Subject: Robot arms for university teaching and research cells

Dear colleagues,

We buy for a group of public technical universities and will tender a framework for 100 floor-standing articulated robot arms a year. Students will program them down to the motor currents, so the control cabinet is open and comes under a separate lot. It supplies 35 V DC at up to 60 A, 24 V at 10 A, 12 V at 4 A and 5 V at 2 A, with one H-bridge for each motor. No power electronics may ride on the arm.

With our own tools the arm needs five axes and carries 6 kg on an ISO 9409-1-40-4-M6 flange, with the centre of mass up to 100 mm ahead of the flange and 60 mm off its axis. We also want a removable hand that brings the arm to six axes, measures contact forces, has a camera that watches its fingers and holds 1 kg. It must grip our calibration plate, 54 mm wide and 2 mm thick, and open to at least 80 mm. Parts may be lightly oiled. The cells have no compressed air.

The flange must reach 900 mm from the waist axis. The waist must cover 300°, and waist, shoulder and elbow must each run at 95°/s. Repeatability at the flange should be ±0.3 mm. No joint may drop when the stop circuit cuts the power.

The arm bolts to existing floor plates with four M16 threads at 444 x 320 mm, inside guarded indoor cells at 10 to 35 °C. Our hoists limit it to 150 kg with the hand fitted.

Price weighs heavily in the award: aim for EUR 40,000 an arm without the cabinet. We assume a maker with machining, welding, sheet-metal, paint and assembly shops, and with suppliers for forging, casting, moulding, printing, gear cutting, electronics and cable work.

Kind regards,
Joint Procurement Office

**Design reasoning**

**What the brief loads**

Two cases size the arm. A bare tool puts 6 kg at 195 mm from the wrist centre. I estimate the hand at 5.7 kg, so with its 1 kg part the flange carries 6.7 kg. The hand therefore puts the larger weight on the arm, even though its payload is smaller.

**1. Keep the wrist motors off the wrist**

One servo with brake, tachogenerator and encoder weighs 3.4 kg. Two of them at the wrist would add 6.8 × 9.81 × 0.67 = 45 N m at the elbow. I put both on the shoulder axis, one on each side, where they load neither arm. The price is a linkage through both arms.

The links are 450 and 670 mm. Leaning 40° forward with the forearm level, the wrist centre stands 450 sin 40° + 670 = 959 mm out. The flange is another 95 mm on.

**2. Drive shoulder and elbow from behind**

A strain-wave gear on each joint would be compact, but the wrist drives already fill the ends of the shoulder axis. Two 20 x 5 ball screws behind the body leave that axis free.

- Each motor gives 1.0 N m, so a screw pushes 2π × 1.0 × 0.9 / 0.005 = 1,130 N.
- The lever is 140 mm long and still has an effective arm of 103 mm at its worst end, which gives 116 N m.
- At 95°/s the nut moves at up to 232 mm/s, and the motor turns at 2,790 rpm, under its 3,000.

One screw moves the lower arm. The other turns a crank on the shoulder axis, and a tie rod carries that motion to the forearm's tail. The forearm then keeps its angle to the floor while the shoulder moves.

At the elbow, the forearm takes about 45 N m (13 kg at 350 mm, estimated) and the loaded hand 6.7 × 9.81 × 0.86 = 57 N m. A 12 kg steel block, 305 mm behind the shoulder axis, returns 36 N m. The screw holds about 66 N m and keeps the rest for acceleration.

Each nut rocks between two cheeks on its pin, so bending of the pin puts no moment into the nut.

**3. Carry two rotations through two moving joints**

Belts would be lighter, but at 50 N m on a 69 mm pulley they would pull 1.45 kN and stretch. I use steel push rods on cranks of 25 mm throw. A single rod loses its leverage at dead centre, so each stage has two, 90° apart: eight rods in all.

- A full-complement 6804 bearing carries 3.5 kN, or 87 N m at the crank. In a stall the drive gives 73 N m at 7 A, but 265 at the motor's peak, so the cabinet must cap the current.
- The narrower rod, 15 x 7.94 mm over 450 mm, buckles at 6.4 kN. The longer one, 24 x 7.94 mm over 670 mm, buckles at 4.6 kN.
- An eccentric in each rod matches its length to the bores of its own arm.
- Two hardened dowels at every crank joint set the phase and carry the torque without play.

At the wrist, one crank tilts the housing. The other turns the flange through 32- and 19-tooth bevel gears.

The hand gives 6.7 × 9.81 × 0.19 = 12.5 N m at pitch. If roll works at its full rated 7 N m, the gears add 7 × 32/19 = 11.8 N m. That makes 24.3 N m, and the wrist's own weight adds about 0.3 (estimated), against a rated 25, so pitch has little continuous reserve. Its peak is 50 N m.

**4. Turn the waist without twisting the cables**

A 158:1 strain-wave gear gives 1.0 × 158 × 0.7 = 110 N m, and a crossed-roller bearing takes the arm's tilting moment. At 95°/s the motor turns at 2,500 rpm.

Slip rings would cost more and add noise to the encoder lines, and 300° does not need them. Four 7 mm cables roll in one layer round the tower instead, in a bend of 66 mm radius (9.4 diameters). A carrier that turns half as far as the body guides the bend. As the cables also curve round the tower, the innermost one bends to about 52 mm, or 7.5 diameters. That is the limit for this type of cable, so its life is to be tested.

**5. Add the sixth axis across the flange**

A motor in line with the roll axis would push the gripper further from the wrist. I lay the axis across it, 190 mm from the wrist centre, with motor, brake and gearbox in a tube on one side and the gripper on the other. They partly balance each other about roll.

Shorting the motor would only damp this axis, and an off-centre load could make it creep. The spring-applied brake behind the motor gives 0.1 N m, which holds 0.1 × 288 = 29 N m at the axis, where 1 kg held 100 mm off it gives 1 N m. It costs 30 mm of tube, 0.2 kg and about 2° of the forearm's free range at roll.
 A six-component sensor (200 N, 15 N m) sits between the axis and the gripper, so it feels the gripper and its load, with a little pull from the cables that pass it.

**6. Grip without air, and keep the grip**

An electric screw with right- and left-hand threads moves both jaws. At 35% efficiency it does not run back, so a cut in power does not release the part. It gives about 200 N after guide friction, or 100 N a finger.

The grip acts 46 mm from the screw, a moment of 4.6 N m on each jaw. A guide bush 33 mm long takes that with a 139 N couple; within the 14 mm jaw alone it would be 329 N. Each bush therefore reaches into a pocket in the other jaw.

**7. Hold 150 kg and the price**

The seven main structural parts are sand castings in A356. Die-casting tools would not pay at 100 a year, and welded boxes need more labour and straightening. Iron is ruled out by mass: the pedestal alone is about 5 litres and would gain over 20 kg.

One servo type drives all five main axes. This and the sand castings are the main choices made for price.

**Making**

- *Castings:* 1.2° general draft and cores for the hollow housings. Walls run from 5 mm in the forearm to 13 mm in the pedestal. Seats, joint faces, running faces and some openings are milled; the rest stays as cast.
- *Cranks and webs of the wrist linkage:* 42CrMo4, turned or milled. Each web is one piece with both its pins.
- *Push rods:* laser-cut C45. Both ends are faced and bored in one set-up, since the distance between the bores matters.
- *Wrist housing, shoulder lever, jaws and fingers:* milled 6061-T6.
- *Drive flanges, tower and motor cans:* turned 6061-T6.
- *Flat covers and camera bracket:* laser-cut 5052 sheet, the bracket then bent.
- *Loop carrier:* printed PETG. Its shelf stands on a cone and needs no supports.
- *Bought:* motors, strain-wave gears, ball screws, bearings, lapped bevel pair, force sensor, camera, sensors and connectors.

**Assembly and service**

1. Build the waist drive into its tower, pass it through the loop carrier and bolt it to the pedestal.
2. Lay in the waist cables and close the pedestal's split entry frame round them, then fit the body and close its own frame.
3. Fit both brackets, then the lower arm with its crank and tie rod.
4. Lower in the lower rods as bench-built pairs. Add the trunnions and wrist drives.
5. Hang the two screw units and bolt on the counterweight.
6. Fit the forearm with its finished wrist, then the upper rods and elbow bearings.
7. Add the hand and dress the outer cables, with slack behind the body and elbow.

For service, the leads entering the body unplug at one box behind the front cover. Each shoulder, elbow and wrist motor has its plugs under a screwed lid. Four M6 screws release the hand from the flange; its four cables come out of three clips on the arms and unplug in the body.

**Check against the brief**

- *6 kg on the flange:* met. Pitch holds 6 × 9.81 × 0.195 = 11.5 N m, plus 5.9 N m from roll, against 25. Roll holds 3.5 N m against 7. Elbow and shoulder hold about 60 and at most 90 N m (estimated) against 115.
- *1 kg in the hand:* met by estimate, with little reserve at pitch, where 24.6 of the rated 25 N m are taken if roll works at its full rated torque. The weights are estimates, so the hand must be weighed, and lightened if need be. At a friction of 0.5 the pads hold 100 N against 10 N.
- *Six axes, contact forces, camera:* met for axes and forces. Open fingertips lie about 53° off the camera's axis, so a lens that sees at least 106° must be specified.
- *Plate and opening:* opening met, plate not shown. The pads close to 53.6 mm when free and open to 89.6 mm. The plate squeezes each by only 0.2 mm, which the play in the fingers' screw holes can use up. The fingers must be set to width at assembly, and the force on the plate is to be tested; 10 N a finger would carry 1 kg at a friction of 0.5.
- *Reach 900 mm:* met, 1,054 mm.
- *Waist 300°:* met, 340°.
- *95°/s:* met on motor speed.
- *±0.3 mm:* to be tested. Ten kelvin leaves the forearm about 0.07 mm longer than its rods, so the tool drifts, at the flange by up to 1.4 × 0.07 / 25 × 95 = 0.37 mm from the forearm alone. This needs correcting from a temperature sensor, which isn't in the model yet. Bevel backlash of 0.02 mm can add ±0.22 mm at the fingers.
- *No joint drops:* met. All six axes have spring-applied brakes, which close when the power is cut. Those on the screws hold 2π × 2 / 0.005 × 0.103 = 259 N m against 90, those of the wrist 0.4 × 128 = 51 N m against 24.6. The sixth axis's brake shares the output of roll's: 6 + 4 = 10 W, as much as one of the large brakes takes.
- *Supply:* met at 35 V and rated load, where the motors take at most 3 × 11 + 7 + 6 = 46 A, with both wrist motors at their current limits. With the three large axes all at their 25 A peak it would be 88 A, so the controller must keep those peaks apart. At 24 V, brakes and sixth axis peak at 1.9 + 4 = 5.9 A of 10; the 12 V and 5 V loads must still be added up. Drives are in the cabinet.
- *Floor plate and tool flange:* met, with 18 mm holes at 444 x 320 mm and four M6 on a 40 mm circle.
- *150 kg:* met, estimated at 130 kg.
- *Oil, 10 to 35 °C:* nitrile finger pads suit the oil; the grip on oiled parts and the temperature range are to be tested. The force that heat puts into the paired rods must first be worked out against their bearings' 3.5 kN.
- *EUR 40,000:* not costed; parts and shop hours must be priced before the bid. Sand castings and the common servo serve it.

Three more weak spots stay open. The wrist linkage has no slip clutch, so a hard collision can damage it; one must be added. Pitch, roll and the sixth axis have no limit switches or stops of their own, and need them. With the flange facing down and the forearm more than about 16° up, or the flange facing up and the forearm as far down, the open gripper can reach the forearm, and from about 18° the motor tube can too, so the controller must keep roll out of those sectors, whatever currents a student's program asks for. The buyer must be asked to write that into the cabinet's lot.

design.py (build123d, millimetres) builds the pieces and their assembly, and ends with product, the parts list, where each made piece names the folder of its shop programs. Its other words: bodies: what moves as one, the first standing still; joins: how the copies of a body hold; joints: a tree, each at 0 in the pose drawn; loops: pins that close a linkage; couples: gears, screws, belts and cables; springs: their two ends; cables: drawn only; order: each copy with the way it comes from, and how far; show: about six seconds of the product at work; stands: false if it is held, hung or bolted down; mounted: what a wall, door or bench holds; yearly: how many are made in a year; spec: the ratings, loads, sizes and flows of such a product; drives: what moves each axis; tools: tool points with their payload; tolerances: datums, sizes and fits that matter, by piece. Part 1 of 6:

FILE: design.py
"""Laboratory arm: five axes driven from the body, an added sixth axis, a force sensor and a servo gripper."""
import math
from functools import cache

from build123d import *


# Links and pose. A link's frame has X along the shoulder axis and -Y forward.
SHOULDER_Z, LOWER_ARM, FOREARM, FLANGE, SIXTH = 700, 450, 670, 95, 190
LEAN, RISE, TILT, ROLL = 2, 16, 25, 28  # lower arm from upright, forearm from level, roll axis from plumb, tool from across
WAIST_RANGE, LEAN_RANGE, RISE_MOST, FALL_MOST, PITCH_RANGE, ROLL_RANGE, TURN_RANGE = 170, 40, 25, 40, 90, 180, 165

# Shop sizes
DRAFT, STOCK, SLIP, TIGHT, LEAD_IN = 1.2, 3, 0.04, 0.04, 0.5
EDGE_BREAK = 0.3  # on the cut edges that a hand meets; not drawn
WIDE_SLIP, CLOSE, SEAT, SMALL_SEAT = 0.15, 0.02, 0.015, 0.01  # play of milled pilots over 100, and of those that centre a gear; grip of M7 bearing seats
SLOPE = math.tan(math.radians(DRAFT))
PITCH = {2: 0.4, 3: 0.5, 4: 0.7, 5: 0.8, 6: 1, 8: 1.25, 10: 1.5, 12: 1.5, 16: 1.5, 20: 1.5, 25: 1.5}
CLEAR = {2: 2.4, 3: 3.4, 4: 4.5, 5: 5.5, 6: 6.6, 8: 9, 10: 11, 16: 18}
COUNTERBORE = {3: 6.2, 4: 7.5, 5: 9.5, 6: 11, 8: 14, 10: 18}
SHEET, THICK_SHEET, SHIM = 2.28, 3.04, 0.5
BEARINGS = {"624": (4, 13, 5, 3), "6000": (10, 26, 8, 19), "6002": (15, 32, 9, 30), "6204": (20, 47, 14, 106), "6804": (20, 32, 7, 20),
            "6812": (60, 78, 10, 104), "6814": (70, 90, 10, 134), "6901": (12, 24, 6, 11), "6903": (17, 30, 7, 18), "6904": (20, 37, 9, 37),
            "6907": (35, 55, 10, 74), "7202": (15, 35, 11, 45), "7907": (35, 55, 10, 77)}  # bore, outside, width, grams


def grid(xs, ys):
    return [(x, y) for x in xs for y in ys]


def ring(count, pcd, start=0):
    return [polar(pcd / 2, start + 360 * k / count) for k in range(count)]


def polar(r, angle):
    return r * math.cos(math.radians(angle)), r * math.sin(math.radians(angle))


def swung(points, angle):
    return [polar(math.hypot(x, y), math.degrees(math.atan2(y, x)) + angle) for x, y in points]


# Pedestal and waist
FOOT_W, FOOT_L, FOOT_H, BOX_W, BOX_H, BOX_WALL, BOX_TOP = 480, 430, 20, 400, 140, 13, 13
FLOOR_BOLTS = grid((-222, 222), (-160, 160))  # for M16
TOWER_Z, TOWER_D, TOWER_PILOT, TOWER_BOLTS = 146, 140, 104, ring(8, 120, 22.5)
WAIST_MOTOR_Z, WAIST_GEAR_Z, RACE_Z = 240, 252, 299
RACE_BORE, RACE_D, RACE_H, RACE_INNER_BOLTS, RACE_OUTER_BOLTS = 80, 165, 22, ring(10, 97), ring(10, 148)  # RU124X
RACE_SHOULDER, RACE_RELIEF = 134, 1.5  # the tower bears on the outer ring alone
HUB_PILOT, FLOOR_Z, FLOOR_T = 60, 331, 12
TRUNKS = {"power": (85.2, 16), "signal": (99.7, -16)}  # each is a pair of cables: its radius in the waist's loop, and its place in an entry frame
PAIR, LOOP_PITCH, GROMMET_PITCH = (-0.5, 0.5), 7.2, 9  # a pair lies side by side, in the loop and in its twin grommets
ENTRY_IN, ENTRY_UP, ENTRY_W, ENTRY_L, ENTRY_T, ENTRY_SCREWS = 94, 101, 24, 86, 17, [(0, -52), (0, 52)]  # windows in pedestal and body, for split frames
TROUGH_D, TROUGH_WALL, TROUGH_H, TRUNK_BEND, TRUNK_D, TRUNK_LANDS = 232, 8, 16, 66, 7, 72  # the cables come down into the trough at that angle
CARRIER_AT, CARRIER_IN, CARRIER_WALL, CARRIER_OUT, CARRIER_TOP, SHELF_FROM, SHELF_ARC = 185, TOWER_D / 2 + 0.5, 3, 109, BOX_H + 2 * TRUNK_BEND + TRUNK_D, -22, 225
KERB_T, KERB_H, GUIDE_DROP = 2, 5, 16  # along the carrier's shelf and guide; the guide ends so far under the shelf
FLAG_R = 150  # a screw head under the skirt, which the sensors see
WAIST_SENSORS = [polar(FLAG_R, a - 90) for a in (0, WAIST_RANGE + 3, -WAIST_RANGE - 3)]  # home and two limits
PEG_R, PEG_ANGLE, PEG_D, LUG_Z, LUG_T, LUG_R = 196, -135, 16, 170, 28, 18  # the waist's stop
TUB_TOP, BUFFER_W, BUFFER_H, TUB_SCREW = 167, 44, 24, (30, 0)  # its buffer is met 1.2 degrees past the range, and takes 33 J in 15 mm
PANEL_Z, PANEL_W, PANEL_H, PANEL_SCREWS, SOCKETS = 76, 170, 84, grid((-77, 0, 77), (-34, 34)), [(-36, 0), (36, 0)]
SOCKET_D, SOCKET_SCREWS = 34, grid((-16, 16), (-16, 16))

# Body
SKIRT_D, SKIRT_Z, NECK_D, COLUMN_Z, BODY_TOP, BODY_HALF, BODY_FRONT, BODY_BACK, BODY_WALL = 320, 152, 240, 268, 605, 131, 110, 100, 8
HATCH_Z, HATCH_W, HATCH_H, HATCH_SCREWS = 453, 156, 236, grid((-70, 70), (-105, -35, 35, 105))
CONDUIT_AT, LEAD_AT, BUNDLE_AT, SENSORS_AT = (-18, 584), (55, 420), (0, 574), (50, 574)  # glands: (y, z) in each side, (x, z) in the back
BLOCK_W, BLOCK_L, BLOCK_FOOT, BLOCK_H, BLOCK_SCREWS = 120, 200, 12, 36, grid((-45, 45), (-80, -10))  # terminal block, upright behind the hatch
CONNECTORS = {"Trunk": (70, 20, 48), "Motor": (13.8, 9.6, 20), "Feedback": (14, 7, 14), "Arm": (14, 7, 14), "Sensor": (8, 5, 14)}  # latching plugs: width, thickness, length
JACK_L, JACK_PITCH = 8, 30  # a finger's 15 mm stay free round each plug
JACKS = {"Trunk": grid((0,), (-86, -48)), **{kind: [((k - 1.5) * JACK_PITCH, y) for k in range(4)] for kind, y in (("Motor", -15), ("Feedback", 11), ("Arm", 36))},
         "Sensor": grid((-48, -24, 24, 48), (60, 84)) + [(0, 84)]}
BRACKET_BOLTS, BRACKET_DOWELS = grid((-100, 0, 100), (-99,)) + grid((-45, 45), (78,)), [(-55, -99), (55, -99)]

# Shoulder
BARREL_R, CHEEK_IN, SOLE_T, SOLE_BACK, APRON_Y, APRON_TOP = 68, 72, 18, 90, 88, -9
CHAMBER_D, CHAMBER_X, TRUNNION_D, TRUNNION_RIM, TRUNNION_BOLTS, FLANGE_BOLTS = 108, 100, 75, 98, ring(6, 87, 30), ring(6, 123, 30)
PORT_X, GLASSES, PLUGS = 86, {-1: (52, 34), 1: (62, 12)}, {-1: (68, -12), 1: (73, -35)}  # (seat ahead of the axis, height) on each side
GREASE_WAY_R = 51.5  # each gear chamber is greased at its plug, with its window taken out
DRIVE_FLANGE_D, MOTOR_X, GEAR_SEAT = 135, 163, 12
CRANK_RACE_X, DRIVE_RACE_X, ARM_RACE_X, OUTPUT_X = 45, 51, 60, 111
WRIST_HOME_X, WRIST_HOME_R, WRIST_HOME_SEAT, HOME_L, HOME_LEADS = 85, 19, 66, 55, [(-58, 44), (58, 44)]  # a sensor behind each drive crank, and its way through the sole

# Motors and strain-wave gears
MOTOR_D, MOTOR_L, MOTOR_TAIL, MOTOR_PILOT, MOTOR_SHAFT, SHAFT_L, MOTOR_BOLTS = 88, 78, 86, 40, 11, 28, ring(4, 56, 45)
CAN_L, CAN_BORE, CAN_GLAND, CAN_SCREWS, LID_SCREW_Z = 202, 80, 119, (45, 135, 225, 315), 7.5
TAIL_D, TAIL_SHAFT, TAIL_BOLTS, BRAKE_L, TACHO_L, ENCODER_L = 60, 8, ring(3, 50), 32, 26, 22
TAIL_PLATE_T, TAIL_JACKS = 3, {"Motor": 15, "Feedback": -15}  # right-angle sockets, to either side of the axis
MOTOR_END, MOTOR_COLLAR = -MOTOR_TAIL - BRAKE_L - TACHO_L - ENCODER_L, 15
WAIST_GEAR = dict(outside=110, cup=82, width=20, length=44, boss=52, pilot=20, m=5, bolts=ring(8, 100, 22.5), out_m=6, out=ring(8, 38))  # size 32
WRIST_GEAR = dict(outside=85, cup=64, width=18, length=40, boss=40, pilot=14, m=4, bolts=ring(6, 75), out_m=4, out=ring(6, 25))  # size 25
WAIST_RATIO, WRIST_RATIO, TURN_RATIO = 158, 128, 288

# Ball screws and levers
SWING_Y, SWING_Z, SCREW_X, SCREW_D, SCREW_LEAD, SCREW_TOP = 165, 515, 104, 20, 5, 432
LEVER_R, LEVER_ANGLE, LEVER_IN, LEVER_OUT, LEVER_BOSS = 140, 20, 24, 70, 31
PAD_Y, LEVER_BOLTS, LEVER_DOWELS = 52, grid((36, 57), (112, 160)), grid((46.5,), (96, 170))  # (x, z) on the lower arm's back
YOKE_BACK, YOKE_T, YOKE_H, EAR_T, EAR_R, YOKE_BOLTS = 102, 16, 35, 15, 30, grid((-104, -30, 30, 104), (-19, 19))
SWING_HALF, SWING_BACK, SWING_TOP, SWING_BOTTOM, THRUST_Z, SCREW_MOTOR_Z = 32, 42, 30, -42, 2, -72
SWING_PIN, SWING_PIN_IN, SWING_LOCK, GROOVE_D, GROOVE_W = 16, 22, 40.5, 13, 6  # from the screw's axis: a pin's tip and its set screw
SWING_BOLTS, COVER_BOLTS, COVER_GAP = grid((-26.5, 26.5), (-26.5, 26.5)), ring(4, 48), 0.5  # the thrust cover stands off the housing, and clamps the bearings
NUT_D, NUT_HALF, NUT_SIDE, NUT_BLOCK, NUT_BOLTS, NUT_SEAT, CUFF = 36, 22.5, 24, 20, ring(4, 47, 45), 45, 7
PIN_D, PIN_FLANGE, PIN_FACE, PIN_SEAT, YOKE_DOWELS = 20, (70, 38, 5), 80.5, 79, [(-67, 0), (67, 0)]
GIMBAL_PIN, GIMBAL_IN, GIMBAL_T, GIMBAL_HALF, GIMBAL_END, GIMBAL_BOLTS = 10, NUT_SIDE + 1 + SLIP, 10, 15, 13, (-10, 10)  # each nut rocks between two cheeks on its pin
GIMBAL_ROOM = 0.2  # of a cheek in the pin's slot; its two screws clamp it, and carry the thrust
BELLOWS_D, FOLDS, CAP_H = 60, 15, 14
STOP_SLEEVE_L, BAND_W, BAND_T, BAND_BITE = 57, 6.4, 0.6, 0.3  # a band clamps each cuff
COUPLING_D, COUPLING_HALF, COUPLING_HUB, COUPLING_SCREW = 26, 16, 13, 9  # each hub's screw lies so far off the axis
TOP_STOP_Z, TOP_SLEEVES = 400, {"shoulder": 24, "elbow": 63}  # they meet the washer on the screw 2 degrees past the range
BAR_W, BAR_T, BAR_SCREWS, SENSOR_GAP = 24, 4.76, [(0, -30), (0, 15)], 1.5  # the sensors behind each screw
TIE_X, TIE_T, TIE_SHANK, KEEPER_D, KEEPER_T = -17.5, 9.53, 22, 44, 4
FOLD_BUFFERS, FOLD_BUFFER_L, FOLD_TRIP = [(0, 150), (0, 288)], 44, 40.4  # as the forearm folds either way, the tie rod trips a switch, and meets the buffers a degree later
FOLD_SENSOR_Z, FOLD_SENSOR_L, FOLD_SCREWS, FOLD_W, FOLD_TOE, FOLD_LEG, FOLD_TOP = 220, 30, [(0, -22), (0, 22)], 56, 9, 18, 58
WEIGHT_Y, WEIGHT_UP, WEIGHT_L, WEIGHT_W, WEIGHT_H, WEIGHT_BOLTS, WEIGHT_DOWELS = 250, 15, 110, 110, 130, [(-28, 0), (28, 0)], [(-45, 0), (45, 0)]

# Lower arm, elbow and forearm
ARM_HALF, ARM_DEEP, ARM_WALL, ARM_GRIP, HUB_R, HUB_IN, HUB_LIP = 70, 50, 7, 59, 61, 58.5, 57
FLARE_FROM, FLARE_TO, FORK_FLOOR, FORK_IN, FORK_OUT, ELBOW_R = 290, 328, 331, 73, 100, 60
COVER_W, COVER_H, COVER_Z, COVER_SCREWS = 112, 172, 136, grid((-50, 50), (-79, 79))
ELBOW_CAP_D, ELBOW_CAP_BOLTS, STUB_BOLTS, STUB_PILOT, ELBOW_RACE_X = 110, ring(6, 101, 30), ring(6, 82), 73.5, 79
IDLER_RACES = (73, 85)
FORE_WALL, ROOT_WALL, ROOT_H, TIP_H, TAIL_L, TAIL_TOP, TAIL_LOW, TAIL_LEAN = 5, 6, 55, 45, 175, 42, 22, 6
MOUTH_Y, LIP_Y, LIP_H = -96, -132, 3
TAIL_SCREWS, TAIL_PIN_D = [(-66.5, 12), (66.5, 12), (-35, 38.5), (35, 38.5)], 25
CLIP_Z, FORE_CLIPS, TIE_MOUNT, BUNDLE_D = 268, (-170, -560), (48, 298), 14.6

# Wrist linkage: each bay holds one rod, at these distances from the middle
THROW, CRANK_D, CRANK_PIN, BAY, COLLAR, WEB_T, WEB_W = 25, 69, 20, 8, 0.5, 6.5, 34
PIN_A = {"pitch": -136, "roll": -226}  # from the rear; pin B lies a quarter turn on, anticlockwise as seen from outside
FACE_AT, DOWEL_SEAT, DOWEL_POSITION = THROW - 0.5, 4.98, 0.015  # the hardened dowels are tight on both sides of each face, and carry its torque without play
FACE_SCREWS, FACE_DOWELS = grid((FACE_AT,), (-6, 6)), grid((FACE_AT - 5.9, FACE_AT + 5.9), (0,))  # through the end face of a pin
LOWER_SHANK, UPPER_SHANK, ROD_PLATE = 15, 24, 7.94  # they buckle at 6.4 and 4.6 kN, and a full-complement 6804 bears 3.5 kN: 87 N m at a crank, where drive and brake give 73 at most
ROD_T, ROD_END = BAY - 2 * COLLAR, 75  # each end is faced to pass the webs
ROD_EYE, ELBOW_EYE, ECCENTRIC_D, ECCENTRIC, PINCH_X, SLIT_END = 36, 45, 38, 0.5, 36, 70
ROD_HOLDS = [(SLIT_END + 30, 0), (FOREARM - 100, 0)]  # for the screws that hold the long rod on the mill
UPPER_A = 40
OUTER_WEB = UPPER_A + BAY
UPPER_B = OUTER_WEB + WEB_T
LOWER_A = UPPER_A - BAY
INNER_WEB = LOWER_A - WEB_T
LOWER_B = INNER_WEB - BAY
DISC_BACK, IDLER_BACK = CRANK_RACE_X - 0.5, IDLER_RACES[0] - 1
# A groove runs half way round each drive crank, so its sensor tells on which side of home the crank stands; within the ranges it has one edge only.
# Pitch finds its edge first, 44 degrees off level, with both cranks turning together; then, with the wrist level, roll finds its own 35 degrees off mid-range.
HOME_EDGE, HOME_ROOT, HOME_W, HOME_CUTTER, HOME_RUN_OUT = 115, 27, 12, 50, 25

# Wrist
WRIST_R, RING_HALF, WRIST_GAP, WRIST_FACE, WRIST_CAP_T, WRIST_NECK, WRIST_CHIN = 50, 20.5, 21, 68, THICK_SHEET, 40, 45
WRIST_CAP_BOLTS, CRANK_ROOM = [polar(46.5, a) for a in (80, 180, 280)], 87
RING_SEAT, RING_SHOULDER, WRIST_RACE_X, RING_BOLTS = 18, 65, 23, [polar(25.5, a) for a in (-35, 0, 35, 145, 180, 215)]
BEVEL_M, WHEEL_Z, PINION_Z, BEVEL_FACE, WHEEL_SEAT, WHEEL_BACK, PINION_SEAT, PINION_BACK = 1.25, 32, 19, 7, 8, 19, 14.5, 29
WHEEL_HEX, PINION_HEX, BACKLASH, ROLL_RACES, NECK_END = 13, 9, 0.02, (29, 70), 85
TOOL_BOLTS, TOOL_PILOT, TOOL_DOWEL = ring(4, 40, 45), 25, (20, 0)  # ISO 9409-1-40-4-M6

# Sixth axis and gripper, in a frame with Z along the tool and X toward the wrist
SIX_D, SIX_BACK, SIX_FRONT, SIX_FLAT, SIX_HEADS, TUBE_END, TUBE_BORE = 84, -50, 40, 34, -17, -285, 80
POST_D, HORN_T, HORN_SEAT, HORN_OFF, HORN_SCREWS = 56, 4.76, 40, 12, [(-24, 0), (10, 0)]  # the horn stands off the housing on two spacers
MOUNT_T, MOUNT_BOLTS, GEARHEAD_BOLTS, TUBE_SCREWS = 12, ring(4, 66, 45), ring(4, 44), (90, 210, 330)
TUBE_WAY, GROMMET_D = (-25, SIX_BACK - 34), 17  # angle and place of the motor's lead, and a hole that passes its plug
SIX_RACES, GEARHEAD_L, GEARHEAD_SHAFT, SIX_MOTOR_L, SIX_BRAKE_L = (31, -36), 78, 12, 76, 30
KEY, KEYWAY_END, CLAMP_Z, CLAMP_D, CLAMP_W, CLAMP_SCREW_X = (4, 20), -38, -43, 32, 9, -12  # DIN 6885 key, and the collar over it
DRUM_D, DRUM_BORE, DRUM_BACK, DRUM_END, DRUM_BOLTS, DRUM_WAYS = 160, 152, 50, 115, ring(4, 72, 45), [polar(58, 200), polar(58, 245)]
SENSOR_Z, SENSOR_D, SENSOR_L, SENSOR_IN, SENSOR_OUT = 54, 70, 28, ring(4, 50), ring(4, 50, 45)
STEM_D, STEM_FLAT, PALM_Z, PALM_T, PALM_BOLTS, JUNCTION_Z, JUNCTION_SCREWS = 38, 15, 166, 10, grid((-9, 9), (-9, 9)), 140, [(0, -12), (0, 12)]
GRIP_HALF, GRIP_IN, GRIP_WALL, GRIP_MOTOR_Z, SPINDLE_Z, JAW_TOP, GUIDE_X, GUIDE_D = 16, 38, 6, 189, 216, 232, 11, 6
CHEEK_SCREWS, GRIP_MOTOR_SCREWS = [(-9, PALM_Z + PALM_T / 2), (9, PALM_Z + PALM_T / 2)], [(-8.5, GRIP_MOTOR_Z), (8.5, GRIP_MOTOR_Z)]
JAW_IN, JAW_T, JAW_HALF, JAW_SHUT, JAW_STROKE, FINGER_T, FINGER_HALF, FINGER_END, FINGER_BOLTS = 5, 14, 17, 27, 18, 6, 9, 280, [(-5, 12), (5, 12)]
BUSH_D, BUSH_L, RUBBER_W, RUBBER_L, RUBBER_T, SQUEEZE = 8, 33, 16, 34, 1.5, 0.2  # guide bushes and finger pads
FINGER_IN = JAW_SHUT + RUBBER_T - SQUEEZE
SPINDLE_LEAD, SPUR_M, SPUR_Z, SPUR_W = 2, 1, 27, 4
BOARD_Z, BOARD_L, BOARD_W, BOARD_T, BOARD_SCREWS = 259, 40, 18, 1.6, [(-16, 0), (16, 0)]
CAMERA_TILT, CAMERA_BEND_Z, CAMERA_OFF, CAMERA_L, CAMERA_W, CAMERA_POSTS, CAMERA_SCREWS = 15, 180, 27, 60, 38, grid((-15, 15), (-15, 15)), [(0, -7), (0, 7)]
BRACKET_SCREWS = [(-18, -PALM_Z - PALM_T / 2), (18, -PALM_Z - PALM_T / 2)]
TARGET_FROM, TARGET_TO = 245, 330

# Modelling helpers. What a machine cuts is noted in FEATURES for the process plans.
FEATURES = []


def level(z, down=False):
    """A face at that height, looking up or down."""
    return Plane((0, 0, z), x_dir=(1, 0, 0), z_dir=(0, 0, -1 if down else 1))


def side(s, x, y=0, z=0):
    """A face that looks out to side s, x from the middle, with its origin on the cross axis at y, z."""
    return Plane((s * x, y, z), x_dir=(0, 1, 0), z_dir=(s, 0, 0))


def wall(s, y, x=0, z=0):
    """A face that looks back (s = 1) or forward (s = -1), y from the middle; its own y points up."""
    return Plane((x, s * y, z), x_dir=(-s, 0, 0), z_dir=(0, s, 0))


def radial(angle, r, z):
    """A face that touches a cylinder about Z."""
    return Plane((*polar(r, angle), z), x_dir=(0, 0, 1), z_dir=(*polar(1, angle), 0))


def outline(plane, corners):
    """A polygon; a third number rounds that corner."""
    with BuildSketch(plane) as sketch:
        turn = sum(a[0] * b[1] - b[0] * a[1] for a, b in zip(corners, corners[1:] + corners[:1]))
        Polygon(*[c[:2] for c in corners[::1 if turn > 0 else -1]], align=None)
        for x, y, r in (c for c in corners if len(c) > 2):
            fillet(sketch.vertices().sort_by_distance((x, y, 0))[0], r)
    return sketch.sketch


def rounded(plane, w, h, r, at=(0, 0)):
    with BuildSketch(plane) as sketch, Locations(at):
        RectangleRounded(w, h, r)
    return sketch.sketch


def disc(plane, d, at=(0, 0)):
    with BuildSketch(plane) as sketch, Locations(at):
        Circle(d / 2)
    return sketch.sketch


def hexagon(plane, flats):
    with BuildSketch(plane) as sketch:
        RegularPolygon(flats / 2, 6, major_radius=False)
    return sketch.sketch


def link(plane, span, eyes, shank, blend):
    """Two eyes, at 0 and at span along x, with a shank between them."""
    with BuildSketch(plane) as sketch:
        for x, eye in zip((0, span), eyes):
            with Locations((x, 0)):
                Circle(eye / 2)
        Rectangle(span, shank, align=(Align.MIN, Align.CENTER))
        fillet([v for v in sketch.vertices() if abs(abs(v.Y) - shank / 2) < 0.01], blend)
    return sketch.sketch


def tangent(point, r, way, centre=(0, 0)):
    """Where a line from the point touches a circle."""
    x, y = point[0] - centre[0], point[1] - centre[1]
    u, v = polar(r, math.degrees(math.atan2(y, x) + way * math.acos(r / math.hypot(x, y))))
    return centre[0] + u, centre[1] + v


def chamfered(rows):
    """(radius, z) corners of rows (diameter, z, chamfer)."""
    points, out = [Vector(row[0] / 2, row[1]) for row in rows], []
    for k, (row, p) in enumerate(zip(rows, points)):
        out += [p + (q - p).normalized() * row[2] for q in (points[k - 1], points[(k + 1) % len(rows)])] if len(row) > 2 else [p]
    return [(p.X, p.Y) for p in out]


def round_solid(rows, plane=Plane.XY):
    return Solid.revolve(Face(Wire.make_polygon([(r, 0, z) for r, z in chamfered(rows)])), 360, Axis.Z).moved(plane.location)


def spin(rows, plane=Plane.XY, mode=Mode.ADD):
    """Revolves rows (diameter, z, chamfer) about the plane's normal."""
    FEATURES.append(dict(kind="spin", profile=chamfered(rows)))
    add(round_solid(rows, plane), mode=mode)


def sleeve(bore, d, z0, z1, plane=Plane.XY):
    spin([(bore, z0), (d, z0), (d, z1), (bore, z1)], plane)


def cut_round(plane, points, steps, tip=False, mouth=0, **feature):
    """Stepped holes into a face; steps are (diameter, depth)."""
    rows, top = [(0, 0)], 0
    for d, depth in steps:
        rows, top = rows + [(d, -top), (d, -depth)], depth
    if mouth:
        rows[1:2] = [(steps[0][0] + 2 * mouth, 0), (steps[0][0], -mouth)]
    rows.append((0, -top - tip * 0.3 * steps[-1][0]))
    places = [Plane(plane.from_local_coords(p), x_dir=plane.x_dir, z_dir=plane.z_dir) for p in points]
    FEATURES.extend(dict(feature, at=tuple(p.origin), out=tuple(p.z_dir), steps=steps, tip=tip, mouth=mouth) for p in places)
    add([round_solid(rows, p) for p in places], mode=Mode.SUBTRACT)


def drill(plane, points, d, depth, blind=False):
    cut_round(plane, points, [(d, depth)], tip=blind, kind="drill")


def ream(plane, points, d, depth, blind=False, lead=1):
    cut_round(plane, points, [(d, depth)] + [(d - 0.2, depth + lead)] * blind, tip=blind, kind="ream")


def tap(plane, points, m, depth, through=False, pitch=None):
    pitch = pitch or PITCH[m]
    cut_round(plane, points, [(m, depth)] + [(round(m - pitch + 0.01, 1), depth + 2 * pitch)] * (not through), tip=not through, kind="tap", pitch=pitch)


def counterbore(plane, points, m, head, depth):
    cut_round(plane, points, [(COUNTERBORE[m], head), (CLEAR[m], depth)], kind="counterbore")


def spot_face(plane, points, d, height):
    """A flat seat at the plane, cut from that height above it."""
    cut_round(plane.offset(height), points, [(d, height)], kind="spot")


def bore(plane, steps, fits=(), mouth=LEAD_IN, at=(0, 0), above=0):
    """A stepped bore; the diameters in fits are H7. above: how far rough metal stands over the plane."""
    cut_round(plane.offset(above), [at], [(d, depth + above) for d, depth in steps], mouth=mouth, kind="bore", fits=fits)


def face_off(plane, w, h, height=2 * STOCK, at=(0, 0), r=0):
    """Mills a rectangle down to the plane; with r it is a pocket whose walls count."""
    centre = Plane(plane.from_local_coords(at), x_dir=plane.x_dir, z_dir=plane.z_dir)
    FEATURES.append(dict(kind="pocket" if r else "face", at=tuple(centre.origin), out=tuple(plane.z_dir), x=tuple(plane.x_dir), w=w, h=h, r=r, height=height))
    sketch = rounded(centre, w, h, r) if r else outline(centre, [(-w / 2, -h / 2), (w / 2, -h / 2), (w / 2, h / 2), (-w / 2, h / 2)])
    extrude(sketch, height, dir=plane.z_dir, mode=Mode.SUBTRACT)


def back_face(plane, d):
    """A flat seat that looks away from the plane's normal, cut through the bore before it."""
    FEATURES.append(dict(kind="back", at=tuple(plane.origin), out=tuple(plane.z_dir), d=d))
    extrude(disc(plane, d), STOCK + 1, dir=-plane.z_dir, mode=Mode.SUBTRACT)


def part_groove(z, width, root, cutter, start, arc):
    """A disc cutter runs part of the way round a shaft along Z."""
    FEATURES.append(dict(kind="groove", at=(0, 0, z), out=(0, 0, 1), width=width, root=root, d=cutter, start=start, arc=arc))
    with BuildSketch(level(z - width / 2)) as sketch:
        SlotArc(Edge.make_circle((root + cutter) / 2, start_angle=start, end_angle=start + arc), cutter)
    extrude(sketch.sketch, width, dir=(0, 0, 1), mode=Mode.SUBTRACT)


def hex_seat(flats, z0, z1):
    """Six flats on a shaft along Z, for a hub that is pressed on lightly."""
    with BuildSketch(level(z0)) as sketch:
        Circle(flats)
        RegularPolygon((flats + CLOSE) / 2, 6, major_radius=False, mode=Mode.SUBTRACT)
    extrude(sketch.sketch, z1 - z0, dir=(0, 0, 1), mode=Mode.SUBTRACT)


def hull(plane, x0, x1, below, above, r=0):
    """A cast section: x0 to x1 at the parting (y = 0), drafted down to -below and up to above."""
    c = (r,) if r else ()
    return outline(plane, [(x0, 0), (x0 + below * SLOPE, -below, *c), (x1 - below * SLOPE, -below, *c), (x1, 0),
                           (x1 - above * SLOPE, above, *c), (x0 + above * SLOPE, above, *c)])


def prism(sketch, way):
    return Solid.extrude(sketch.face(), Vector(way))


def across(x):
    """Sketch plane (y, z) at x."""
    return Plane((x, 0, 0), x_dir=(0, 1, 0), z_dir=(1, 0, 0))


def along(y):
    """Sketch plane (x, z) at y."""
    return Plane((0, y, 0), x_dir=(1, 0, 0), z_dir=(0, -1, 0))


def upright(z0, z1):
    """All between two heights, with draft along Y."""
    return prism(hull(Plane((400, 0, 0), x_dir=(0, 0, 1), z_dir=(-1, 0, 0)), z0, z1, 200, 200), (-800, 0, 0))


# Pedestal and waist
BACK_PANEL = wall(1, BOX_W / 2 - 4, z=PANEL_Z)
TUB = Plane((*polar(-PEG_R, PEG_ANGLE), TUB_TOP), x_dir=(*polar(-1, PEG_ANGLE), 0), z_dir=(0, 0, 1))
PEG_AT = polar(PEG_R, PEG_ANGLE)


@cache
def pedestal_core():
    with BuildPart() as part:
        extrude(rounded(level(-STOCK), BOX_W - 2 * BOX_WALL, BOX_W - 2 * BOX_WALL, 15), BOX_H - BOX_TOP + STOCK, taper=DRAFT)
        fillet(part.edges().group_by(Axis.Z)[-1], 6)
        extrude(part.faces().sort_by(Axis.Z)[0], 40, taper=5)
    return part.part


@cache
def pedestal_outside():
    with BuildPart() as part:
        extrude(rounded(level(-STOCK), FOOT_W, FOOT_L, 15), FOOT_H + STOCK, taper=2)
        extrude(rounded(level(FOOT_H), BOX_W, BOX_W, 22), BOX_H - FOOT_H, taper=DRAFT)
        fillet(part.edges().group_by(Axis.Z)[-1], 10)
        fillet(part.faces().filter_by(Plane.XY).sort_by(Axis.Z)[1].inner_wires()[0].edges(), 5)
        spin([(0, BOX_H - 1), (TOWER_D + 14, BOX_H - 1), (TOWER_D + 12, TOWER_Z + STOCK), (0, TOWER_Z + STOCK)])
        rim, top = TROUGH_D + 2 * TROUGH_WALL, BOX_H + TROUGH_H
        spin([(TROUGH_D, BOX_H - 1), (rim, BOX_H - 1), (rim - 2, top, 2), (TROUGH_D + 2, top, 2)])  # keeps the lower legs of the waist's loop in
        fillet([e for e in part.edges().filter_by_position(Axis.Z, BOX_H, BOX_H) if e.is_closed], 3)
        extrude(rounded(TUB.offset(BOX_H - TUB_TOP - 1), 69, 72, 10, (3.5, 0)), TUB_TOP - BOX_H + 1, taper=DRAFT)  # for the waist's buffer
    return part.part


@cache
def make_pedestal():
    with BuildPart() as part:
        add(pedestal_outside())
        add(pedestal_core(), mode=Mode.SUBTRACT)
        face_off(level(0, down=True), FOOT_W + 10, FOOT_L + 10)
        spot_face(level(TOWER_Z), [(0, 0)], TOWER_D + 18, STOCK + 1)
        bore(level(TOWER_Z), [(TOWER_PILOT, TOWER_Z - BOX_H + BOX_TOP)], fits=[TOWER_PILOT])
        drill(level(TOWER_Z), TOWER_BOLTS, CLEAR[8], TOWER_Z - BOX_H + BOX_TOP)
        drill(level(FOOT_H), FLOOR_BOLTS, CLEAR[16], FOOT_H)
        face_off(level(BOX_H - BOX_TOP), ENTRY_W, ENTRY_L, height=BOX_TOP, at=(ENTRY_IN, 0), r=5)
        tap(level(BOX_H), [(ENTRY_IN + x, y) for x, y in ENTRY_SCREWS], 5, BOX_TOP, through=True)
        tap(level(BOX_H), WAIST_SENSORS, 8, BOX_TOP, through=True, pitch=1)
        face_off(TUB.offset(-BUFFER_H), BUFFER_W, BUFFER_W, height=BUFFER_H, r=5)
        face_off(TUB.offset(-BUFFER_H), PEG_D + 8, 96, height=BUFFER_H, at=(-2, 0), r=7)
        tap(TUB, [TUB_SCREW], 5, 10)
        face_off(BACK_PANEL, PANEL_W + 6, PANEL_H + 6, r=10)
        face_off(BACK_PANEL.offset(-BOX_WALL - 1), PANEL_W - 36, PANEL_H - 32, height=BOX_WALL + 1, r=10)
        tap(BACK_PANEL, PANEL_SCREWS, 4, BOX_WALL - 1, through=True)
    return part.part


@cache
def make_connector_plate():
    with BuildPart() as part:
        extrude(rounded(Plane.XY, PANEL_W, PANEL_H, 8), THICK_SHEET)
        drill(level(THICK_SHEET), PANEL_SCREWS, CLEAR[4], THICK_SHEET)
        drill(level(THICK_SHEET), SOCKETS, SOCKET_D + 0.5, THICK_SHEET)
        tap(level(THICK_SHEET), [(x + u, y + v) for x, y in SOCKETS for u, v in SOCKET_SCREWS], 3, THICK_SHEET, through=True)
    return part.part


@cache
def make_waist_tower():
    pilot, gear = TOWER_PILOT - WIDE_SLIP, WAIST_GEAR["outside"]
    with BuildPart() as part:
        spin([(94, TOWER_Z - 6, 1), (pilot, TOWER_Z - 6, 1), (pilot, TOWER_Z), (TOWER_D, TOWER_Z, 1), (TOWER_D, CARRIER_TOP + 0.6), (TOWER_D + 8, CARRIER_TOP + 0.6), (172, RACE_Z - 12),
              (172, RACE_Z + 4, 0.5), (RACE_D, RACE_Z + 4, LEAD_IN), (RACE_D, RACE_Z), (RACE_SHOULDER, RACE_Z), (RACE_SHOULDER, RACE_Z - RACE_RELIEF), (gear + 2, RACE_Z - RACE_RELIEF, 1),
              (gear + 2, WAIST_GEAR_Z + 10), (gear, WAIST_GEAR_Z + 8), (gear, WAIST_GEAR_Z), (MOTOR_PILOT, WAIST_GEAR_Z, LEAD_IN), (MOTOR_PILOT, WAIST_MOTOR_Z, LEAD_IN), (94, WAIST_MOTOR_Z)])
        tap(level(TOWER_Z, down=True), TOWER_BOLTS, 8, 20)
        counterbore(level(WAIST_GEAR_Z), MOTOR_BOLTS, 5, 6, WAIST_GEAR_Z - WAIST_MOTOR_Z)
        tap(level(WAIST_GEAR_Z), WAIST_GEAR["bolts"], 5, 12)
        tap(level(RACE_Z), RACE_OUTER_BOLTS, 5, 11)
    return part.part


TRUNK_CENTRE = (-TRUNK_BEND / 2, BOX_H + TRUNK_D / 2 + TRUNK_BEND)


@cache
def make_loop_carrier():
    """It turns on the tower, half as far as the body. The trunks' upper legs lie on its shelf, and their bend runs between its nose and its guide; kerbs keep them in"""
    (y, z), nose, wide = TRUNK_CENTRE, TRUNK_BEND - TRUNK_D / 2, TRUNK_BEND + TRUNK_D / 2 + KERB_H
    shelf, root, span, kerb = z + nose, CARRIER_IN + 1, CARRIER_OUT - CARRIER_IN - 1, CARRIER_OUT - KERB_T
    with BuildPart() as part:
        with BuildSketch(across(0)), Locations((y, z)):  # nose
            Circle(nose)
            Rectangle(14, 2 * nose, align=(Align.MAX, Align.CENTER))
            with Locations((-14, 0)):
                Rectangle(nose, 2 * nose, align=(Align.MAX, Align.CENTER), mode=Mode.SUBTRACT)
        extrude(amount=CARRIER_OUT + 1)
        spin([(2 * root, z - span), (2 * CARRIER_OUT, z), (2 * CARRIER_OUT, shelf + 1), (2 * root, shelf + 1)], mode=Mode.INTERSECT)
        for inside, r in ((root, wide), (kerb, wide - KERB_H)):  # guide and its kerb
            with BuildPart():
                extrude(outline(across(0), [(y + 44, TOWER_Z), (y + wide + 4, TOWER_Z), (y + wide + 4, shelf - GUIDE_DROP), (y + 44, shelf - GUIDE_DROP)]), CARRIER_OUT + 1)
                extrude(disc(across(0), 2 * r, TRUNK_CENTRE), CARRIER_OUT + 1, mode=Mode.SUBTRACT)
                spin([(2 * inside, TOWER_Z), (2 * CARRIER_OUT, TOWER_Z), (2 * CARRIER_OUT, shelf), (2 * inside, shelf)], mode=Mode.INTERSECT)
        section = Plane.XZ.rotated((0, 0, SHELF_FROM - SHELF_ARC))
        revolve(outline(section, [(root, shelf - span - 3), (CARRIER_OUT, shelf - 3), (CARRIER_OUT, shelf + KERB_H), (kerb, shelf + KERB_H), (kerb, shelf), (root, shelf)]), Axis.Z, SHELF_ARC)
        spin([(2 * CARRIER_IN, TOWER_Z, 0.5), (2 * (CARRIER_IN + CARRIER_WALL), TOWER_Z), (2 * (CARRIER_IN + CARRIER_WALL), CARRIER_TOP, 0.5), (2 * CARRIER_IN, CARRIER_TOP, 0.5)])
    return part.part


@cache
def make_waist_hub():
    face, top, seat = WAIST_GEAR_Z + WAIST_GEAR["length"], RACE_Z + RACE_H, RACE_BORE - 0.02
    with BuildPart() as part:
        spin([(0, face - 3), (WAIST_GEAR["pilot"] - CLOSE, face - 3, LEAD_IN), (WAIST_GEAR["pilot"] - CLOSE, face), (52, face), (52, face + 2), (seat, face + 2, 1), (seat, top), (114, top, 0.5),
              (114, FLOOR_Z, 0.5), (HUB_PILOT - SLIP, FLOOR_Z), (HUB_PILOT - SLIP, FLOOR_Z + 6, 1), (48, FLOOR_Z + 6, 0.5), (48, top), (0, top)])
        tap(level(face, down=True), WAIST_GEAR["out"], 6, 14)
        drill(level(FLOOR_Z), RACE_INNER_BOLTS, CLEAR[5], FLOOR_Z - top)
    return part.part


def body_side(s, y, z):
    """The body's drafted side wall."""
    return Plane((s * (BODY_HALF - abs(y) * SLOPE), y, z), x_dir=(0, 0, 1), z_dir=(s, math.copysign(SLOPE, y), 0))


@cache
def body_outside():
    with BuildPart() as part:
        extrude(hull(level(COLUMN_Z - 5), -BODY_HALF, BODY_HALF, BODY_FRONT, BODY_BACK, 12), BODY_TOP - COLUMN_Z + 20)
        add(upright(COLUMN_Z - 2, BODY_TOP + STOCK + 2), mode=Mode.INTERSECT)
        revolve(outline(Plane.XZ, [(0, SKIRT_Z - 10), (SKIRT_D / 2, SKIRT_Z - 10), (SKIRT_D / 2, SKIRT_Z + 18, 6), (NECK_D / 2, SKIRT_Z + 34, 22),
                                   (NECK_D / 2, COLUMN_Z + 14, 6), (BODY_BACK - 6, COLUMN_Z + 30), (0, COLUMN_Z + 30)]), Axis.Z)
        add(upright(SKIRT_Z - STOCK - 3, BODY_TOP + 50), mode=Mode.INTERSECT)
        extrude(rounded(wall(1, BODY_BACK - 1, z=SWING_Z), 2 * BODY_HALF - 26, 2 * YOKE_H + 8, 8), YOKE_BACK - BODY_BACK + STOCK + 1, taper=10)
        with BuildPart():  # stop lug
            rim, root = (1 - SKIRT_D / 2, 0), polar(NECK_D / 2 - BODY_WALL - 2, PEG_ANGLE + 14)
            with BuildSketch(level(LUG_Z)):
                Polygon(rim, tangent(rim, LUG_R, 1, PEG_AT), tangent(root, LUG_R, -1, PEG_AT), root, polar(NECK_D / 2 - BODY_WALL - 2, 150), align=None)
                with Locations(PEG_AT):
                    Circle(LUG_R)
            extrude(amount=LUG_T)
            add(upright(LUG_Z, LUG_Z + LUG_T), mode=Mode.INTERSECT)
    return part.part


@cache
def body_core():
    half, front, back, neck = BODY_HALF - BODY_WALL, BODY_FRONT - BODY_WALL, BODY_BACK - BODY_WALL, NECK_D / 2 - BODY_WALL
    rib = [(back, SWING_Z - 55), (back - 10, SWING_Z - 35), (back - 10, BODY_TOP - 40), (64, BODY_TOP - 20), (64, BODY_TOP + 45)]
    with BuildPart() as part:
        extrude(hull(level(COLUMN_Z + BODY_WALL), -half, half, front, back, 6), 400)
        with BuildPart(mode=Mode.INTERSECT):
            extrude(outline(across(-200), [(-front - 1, FLOOR_Z + FLOOR_T), (back + 1, FLOOR_Z + FLOOR_T), (back + 1, SWING_Z - 57), *rib[1:], (-86, BODY_TOP + 45),
                                           (-86, BODY_TOP - 24), (-front - 1, BODY_TOP - 42)]), 400)
            extrude(outline(across(-200), [(-front - 1, COLUMN_Z), (back + 1, COLUMN_Z), (back + 1, FLOOR_Z - STOCK), (-front - 1, FLOOR_Z - STOCK)]), 400)
        revolve(outline(Plane.XZ, [(0, SKIRT_Z - 45), (FLAG_R - 10, SKIRT_Z - 45), (FLAG_R - 10, SKIRT_Z + 16, 4), (neck, SKIRT_Z + 28, 26), (neck, COLUMN_Z + 11),
                                   (back - 3, COLUMN_Z + 24), (HUB_PILOT / 2 - 4, COLUMN_Z + 24), (HUB_PILOT / 2 - 4, FLOOR_Z + 20), (0, FLOOR_Z + 20)]), Axis.Z)
        add(upright(SKIRT_Z - 40, BODY_TOP + 40), mode=Mode.INTERSECT)
        extrude(rounded(level(FLOOR_Z - STOCK - 1), ENTRY_W + 2, ENTRY_L + 2, 6, (ENTRY_UP, 0)), FLOOR_T + STOCK + 2)
        extrude(rounded(wall(-1, front - 4, z=HATCH_Z), HATCH_W - 29, HATCH_H - 29, 8), 40, taper=2)
    return part.part


@cache
def make_body():
    with BuildPart() as part:
        add(body_outside())
        add(body_core(), mode=Mode.SUBTRACT)
        face_off(level(SKIRT_Z, down=True), SKIRT_D + 10, SKIRT_D + 10, height=8)
        spot_face(level(FLOOR_Z, down=True), [(0, 0)], 122, STOCK)
        bore(level(FLOOR_Z, down=True), [(HUB_PILOT, FLOOR_T)], fits=[HUB_PILOT])
        drill(level(FLOOR_Z, down=True), RACE_INNER_BOLTS, CLEAR[5], FLOOR_T)
        tap(level(SKIRT_Z, down=True), [(0, FLAG_R)], 8, 12)
        ream(level(LUG_Z, down=True), [(PEG_AT[0], -PEG_AT[1])], PEG_D, LUG_T)
        tap(level(FLOOR_Z + FLOOR_T), [(ENTRY_UP + x, y) for x, y in ENTRY_SCREWS], 5, FLOOR_T + STOCK, through=True)
        face_off(level(BODY_TOP), 2 * BODY_HALF + 10, 2 * BODY_FRONT + 10, height=8)
        tap(level(BODY_TOP), BRACKET_BOLTS, 8, 16)
        ream(level(BODY_TOP), BRACKET_DOWELS, 8, 12, blind=True)
        face_off(wall(1, YOKE_BACK, z=SWING_Z), 2 * BODY_HALF, 2 * YOKE_H + 12)
        tap(wall(1, YOKE_BACK, z=SWING_Z), YOKE_BOLTS, 8, YOKE_BACK - BODY_BACK + BODY_WALL + 10, through=True)
        ream(wall(1, YOKE_BACK, z=SWING_Z), YOKE_DOWELS, 8, 12, blind=True)
        drill(wall(1, BODY_BACK, z=HATCH_Z), BLOCK_SCREWS, CLEAR[5], BODY_WALL)
        tap(wall(-1, BODY_FRONT, z=HATCH_Z), HATCH_SCREWS, 4, BODY_WALL, through=True)
        tap(wall(1, BODY_BACK, *BUNDLE_AT), [(0, 0)], 25, 37, through=True)
        for s in (1, -1):
            tap(body_side(s, *CONDUIT_AT), [(0, 0)], 20, BODY_WALL + 1, through=True)
            tap(body_side(s, *LEAD_AT), [(0, 0)], 20, BODY_WALL + 1, through=True)
            tap(wall(1, BODY_BACK, s * SENSORS_AT[0], SENSORS_AT[1]), [(0, 0)], 16, 37, through=True)
    return part.part


@cache
def make_stop_peg():
    head, grip = LUG_Z + LUG_T + (PEG_AT[1] + 12) * SLOPE, PEG_D + 1.5 * TIGHT
    with BuildPart() as part:
        spin([(0, TUB_TOP - BUFFER_H + 2), (PEG_D - 0.1, TUB_TOP - BUFFER_H + 2, 1), (PEG_D - 0.1, LUG_Z + 2), (grip, LUG_Z + 3), (grip, head), (22, head), (22, head + 4, 1), (0, head + 4)])
    return part.part


@cache
def make_body_cover():
    with BuildPart() as part:
        extrude(rounded(Plane.XY, HATCH_W, HATCH_H, 8), SHEET)
        drill(level(SHEET), HATCH_SCREWS, CLEAR[4], SHEET)
    return part.part


# Shoulder; the origin lies on its axis
SOLE_Z = BODY_TOP - SHOULDER_Z


@cache
def shoulder_bracket_casting():
    top, out = SOLE_Z + SOLE_T, BODY_HALF + STOCK + 3
    front, rear = (-APRON_Y, top - 1), (BARREL_R + 4, top - 1)
    with BuildPart() as part:
        with BuildSketch(across(-out - 5)):
            Circle(BARREL_R)
            Polygon(front, rear, tangent(rear, BARREL_R, 1), tangent(front, BARREL_R, -1), align=None)
            Polygon((-BODY_FRONT, SOLE_Z - STOCK), (SOLE_BACK, SOLE_Z - STOCK), (SOLE_BACK - 1, top), (-BODY_FRONT + 1, top), align=None)
            corners = vertices().filter_by(lambda v: abs(v.Y - top) < 0.01)
            fillet(corners, 3)
        extrude(amount=2 * out + 10)
        lean = (BARREL_R - SOLE_Z + 10) * SLOPE
        extrude(outline(along(200), [(-out, SOLE_Z - STOCK), (out, SOLE_Z - STOCK), (out - lean, BARREL_R + 7), (-out + lean, BARREL_R + 7)]), 400, mode=Mode.INTERSECT)
        with BuildPart(mode=Mode.SUBTRACT):
            gap = CHEEK_IN
            extrude(outline(along(200), [(-gap, top, 4), (gap, top, 4), (gap + lean, BARREL_R + 9), (-gap - lean, BARREL_R + 9)]), 400)
            extrude(outline(across(-100), [(-HUB_R + 1, top - 1, 6), (120, top - 1), (120, 90), (-120, 90), (-120, APRON_TOP), (-HUB_R - 2, APRON_TOP)]), 200, mode=Mode.INTERSECT)
    return part.part


@cache
def make_shoulder_bracket():
    with BuildPart() as part:
        add(shoulder_bracket_casting())
        face_off(level(SOLE_Z, down=True), 2 * BODY_HALF + 30, 2 * BODY_FRONT + 10)
        counterbore(level(SOLE_Z + SOLE_T), BRACKET_BOLTS, 8, 8.5, SOLE_T)
        ream(level(SOLE_Z, down=True), [(x, -y) for x, y in BRACKET_DOWELS], 8.03, 10, blind=True)
        tap(level(SOLE_Z, down=True), [(x, -y) for x, y in HOME_LEADS], 16, SOLE_T, through=True)
        for s in (1, -1):
            face_off(side(s, BODY_HALF), 2 * BODY_FRONT + 10, 2 * -SOLE_Z + 10, height=8)
            bore(side(s, BODY_HALF), [(CHAMBER_D, BODY_HALF - CHAMBER_X), (TRUNNION_D, BODY_HALF - CHEEK_IN + 1)], fits=[CHAMBER_D, TRUNNION_D], mouth=2.6)
            tap(side(s, BODY_HALF), FLANGE_BOLTS, 5, 13)
            tap(side(s, CHAMBER_X), TRUNNION_BOLTS, 5, 14)
            home = wall(1, WRIST_HOME_SEAT, s * WRIST_HOME_X)
            spot_face(home, [(0, 0)], 20, 5)
            tap(home, [(0, 0)], 8, WRIST_HOME_SEAT - TRUNNION_D / 2 + 1, through=True, pitch=1)
            for seat, z in (GLASSES[s], PLUGS[s]):
                port, way = wall(-1, seat, s * PORT_X, z), math.sqrt(GREASE_WAY_R ** 2 - z ** 2)
                spot_face(port, [(0, 0)], 26, 18)
                tap(port, [(0, 0)], 16, 9)
                if seat - way > 12:
                    drill(port.offset(-12), [(0, 0)], 5, seat - way - 10, blind=True)
                drill(side(s, CHAMBER_X, -way, z), [(0, 0)], 4, CHAMBER_X - PORT_X, blind=True)  # grease way
    return part.part

@cache
def make_shoulder_trunnion():
    seat, inside, pilot, rim = BEARINGS["6814"][0], BEARINGS["6907"][1] - SEAT, TRUNNION_D - SLIP, TRUNNION_RIM - CLOSE
    with BuildPart() as part:
        spin([(62, CRANK_RACE_X, LEAD_IN), (seat, CRANK_RACE_X, 1), (seat, ARM_RACE_X + 10 + SHIM), (pilot, ARM_RACE_X + 10 + SHIM, LEAD_IN), (pilot, CHAMBER_X), (rim, CHAMBER_X, 0.5),
              (rim, CHAMBER_X + 8, 1), (66, CHAMBER_X + 8), (66, OUTPUT_X - 0.5, 0.5), (inside, OUTPUT_X - 0.5, LEAD_IN), (inside, OUTPUT_X - 10), (50, OUTPUT_X - 10, LEAD_IN),
              (50, OUTPUT_X - 17), (47, OUTPUT_X - 17), (47, DRIVE_RACE_X + 10), (inside, DRIVE_RACE_X + 10), (inside, DRIVE_RACE_X - 1, LEAD_IN), (62, DRIVE_RACE_X - 1)])
        drill(level(CHAMBER_X + 8), TRUNNION_BOLTS, CLEAR[5], 8)
        drill(side(1, TRUNNION_D / 2, 0, WRIST_HOME_X), [(0, 0)], 10, 16)
    return part.part


@cache
def make_race_spacer():
    with BuildPart() as part:
        spin([(70.1, CRANK_RACE_X + 10, 0.3), (75, CRANK_RACE_X + 10, 0.3), (75, ARM_RACE_X, 0.3), (70.1, ARM_RACE_X, 0.3)])
    return part.part


@cache
def make_drive_flange():
    """Z runs inward from the motor's face. Its sleeve centres on the trunnion's rim, so that the circular spline runs true to the flexspline."""
    seat, gear, pilot, end = MOTOR_X - BODY_HALF, WRIST_GEAR["outside"], CHAMBER_D - WIDE_SLIP, MOTOR_X - CHAMBER_X - 2
    with BuildPart() as part:
        spin([(MOTOR_PILOT, 0, LEAD_IN), (DRIVE_FLANGE_D - 12, 0, 1), (DRIVE_FLANGE_D - 12, 7), (DRIVE_FLANGE_D, 7, 1.5), (DRIVE_FLANGE_D, seat, 0.5), (pilot, seat), (pilot, seat + 7, 1),
              (TRUNNION_RIM + 7, seat + 7), (TRUNNION_RIM + 7, end, 0.5), (TRUNNION_RIM, end, LEAD_IN), (TRUNNION_RIM, seat + 7),
              (gear + 2, seat + 7, 1), (gear + 2, GEAR_SEAT + 10), (gear, GEAR_SEAT + 8), (gear, GEAR_SEAT), (MOTOR_PILOT, GEAR_SEAT, LEAD_IN)])
        for angle in (45, 135, 225, 315):  # grease ways
            drill(radial(angle, (TRUNNION_RIM + 7) / 2, seat + 15), [(0, 0)], 6, 5)
        counterbore(level(0, down=True), FLANGE_BOLTS, 5, 12, seat)
        counterbore(level(GEAR_SEAT), MOTOR_BOLTS, 5, 6, GEAR_SEAT)
        tap(level(GEAR_SEAT), WRIST_GEAR["bolts"], 4, 8.5)
    return part.part


CAN_SEATS = grid(CAN_SCREWS, (-(MOTOR_L + MOTOR_TAIL) / 2, LID_SCREW_Z - CAN_L))


@cache
def make_motor_can():
    """In the motor's frame: Z along its shaft from its face."""
    with BuildPart() as part:
        spin([(CAN_BORE, -MOTOR_L, LEAD_IN), (MOTOR_D, -MOTOR_L, 0.5), (MOTOR_D, -CAN_L + 3, 0.3), (CAN_BORE + 2, -CAN_L + 3, LEAD_IN), (CAN_BORE + 2, -CAN_L + 13), (CAN_BORE, -CAN_L + 13)])
        for angle, z in CAN_SEATS:
            drill(radial(angle, MOTOR_D / 2, z), [(0, 0)], CLEAR[3], 5)
        tap(radial(180, MOTOR_D / 2, -CAN_GLAND), [(0, 0)], 20, 6, through=True)
    return part.part


@cache
def make_can_lid():
    d = CAN_BORE + 2 - 0.1
    with BuildPart() as part:
        spin([(0, -CAN_L), (MOTOR_D, -CAN_L, 2), (MOTOR_D, -CAN_L + 3), (d, -CAN_L + 3), (d, -CAN_L + 12, LEAD_IN), (CAN_BORE - 8, -CAN_L + 12), (CAN_BORE - 8, -CAN_L + 3), (0, -CAN_L + 3)])
        for angle in CAN_SCREWS:
            tap(radial(angle, d / 2, LID_SCREW_Z - CAN_L), [(0, 0)], 3, 5.5, through=True)
    return part.part


# Screw units; the origin lies on the swing line
EAR_IN, EAR_OUT = SCREW_X - SWING_HALF - 1.1, SCREW_X + SWING_HALF + 1.1
STROKE = {"shoulder": (LEVER_ANGLE - LEAN_RANGE, LEVER_ANGLE + LEAN_RANGE), "elbow": (-RISE_MOST, FALL_MOST)}
BAR_SEAT, BAR_FACE = wall(1, SWING_BACK), GIMBAL_IN + GIMBAL_T + SENSOR_GAP - SWING_BACK
SCREW_END = SCREW_MOTOR_Z + SHAFT_L + 2
COUPLING_Z, HUB_Z = SCREW_END - 1, COUPLING_HALF - COUPLING_HUB / 2


def screw_reach(angle):
    """From the swing line to the nut, with the lever that far above level."""
    y, z = polar(LEVER_R, angle)
    return math.hypot(y - SWING_Y, z + SHOULDER_Z - SWING_Z)


def bar_sensors(axis):
    """Lower limit, home and upper limit. The gimbal's rear cheek reaches a limit 1 mm past the range, and covers home in mid-stroke."""
    low, high = map(screw_reach, STROKE[axis])
    return [(0, round(2 * z) / 2) for z in (low - GIMBAL_HALF - 1, (low + high) / 2, high + GIMBAL_HALF + 1)]


@cache
def screw_bracket_casting():
    back = YOKE_BACK - SWING_Y
    root = [(back - STOCK, -YOKE_H - 2), (back - STOCK, YOKE_H + 2)]
    ears = [(EAR_OUT + EAR_T + STOCK + 2, back - STOCK), (EAR_OUT + EAR_T + 2, EAR_R + 1), (EAR_OUT - 2, EAR_R + 1), (EAR_OUT - 4, back + YOKE_T + 2, 4),
            (EAR_IN + 4, back + YOKE_T + 2, 4), (EAR_IN + 2, EAR_R + 1), (EAR_IN - EAR_T, EAR_R + 1), (EAR_IN - EAR_T - 2, back + YOKE_T, 6)]
    with BuildPart() as part:
        with BuildSketch(across(-200)):
            Circle(EAR_R)
            Polygon(root[0], tangent(root[0], EAR_R, 1), tangent(root[1], EAR_R, -1), root[1], align=None)
        extrude(amount=400)
        extrude(outline(level(-50), ears + [(-x, *rest) for x, *rest in ears[::-1]]), 100, mode=Mode.INTERSECT)
    return part.part
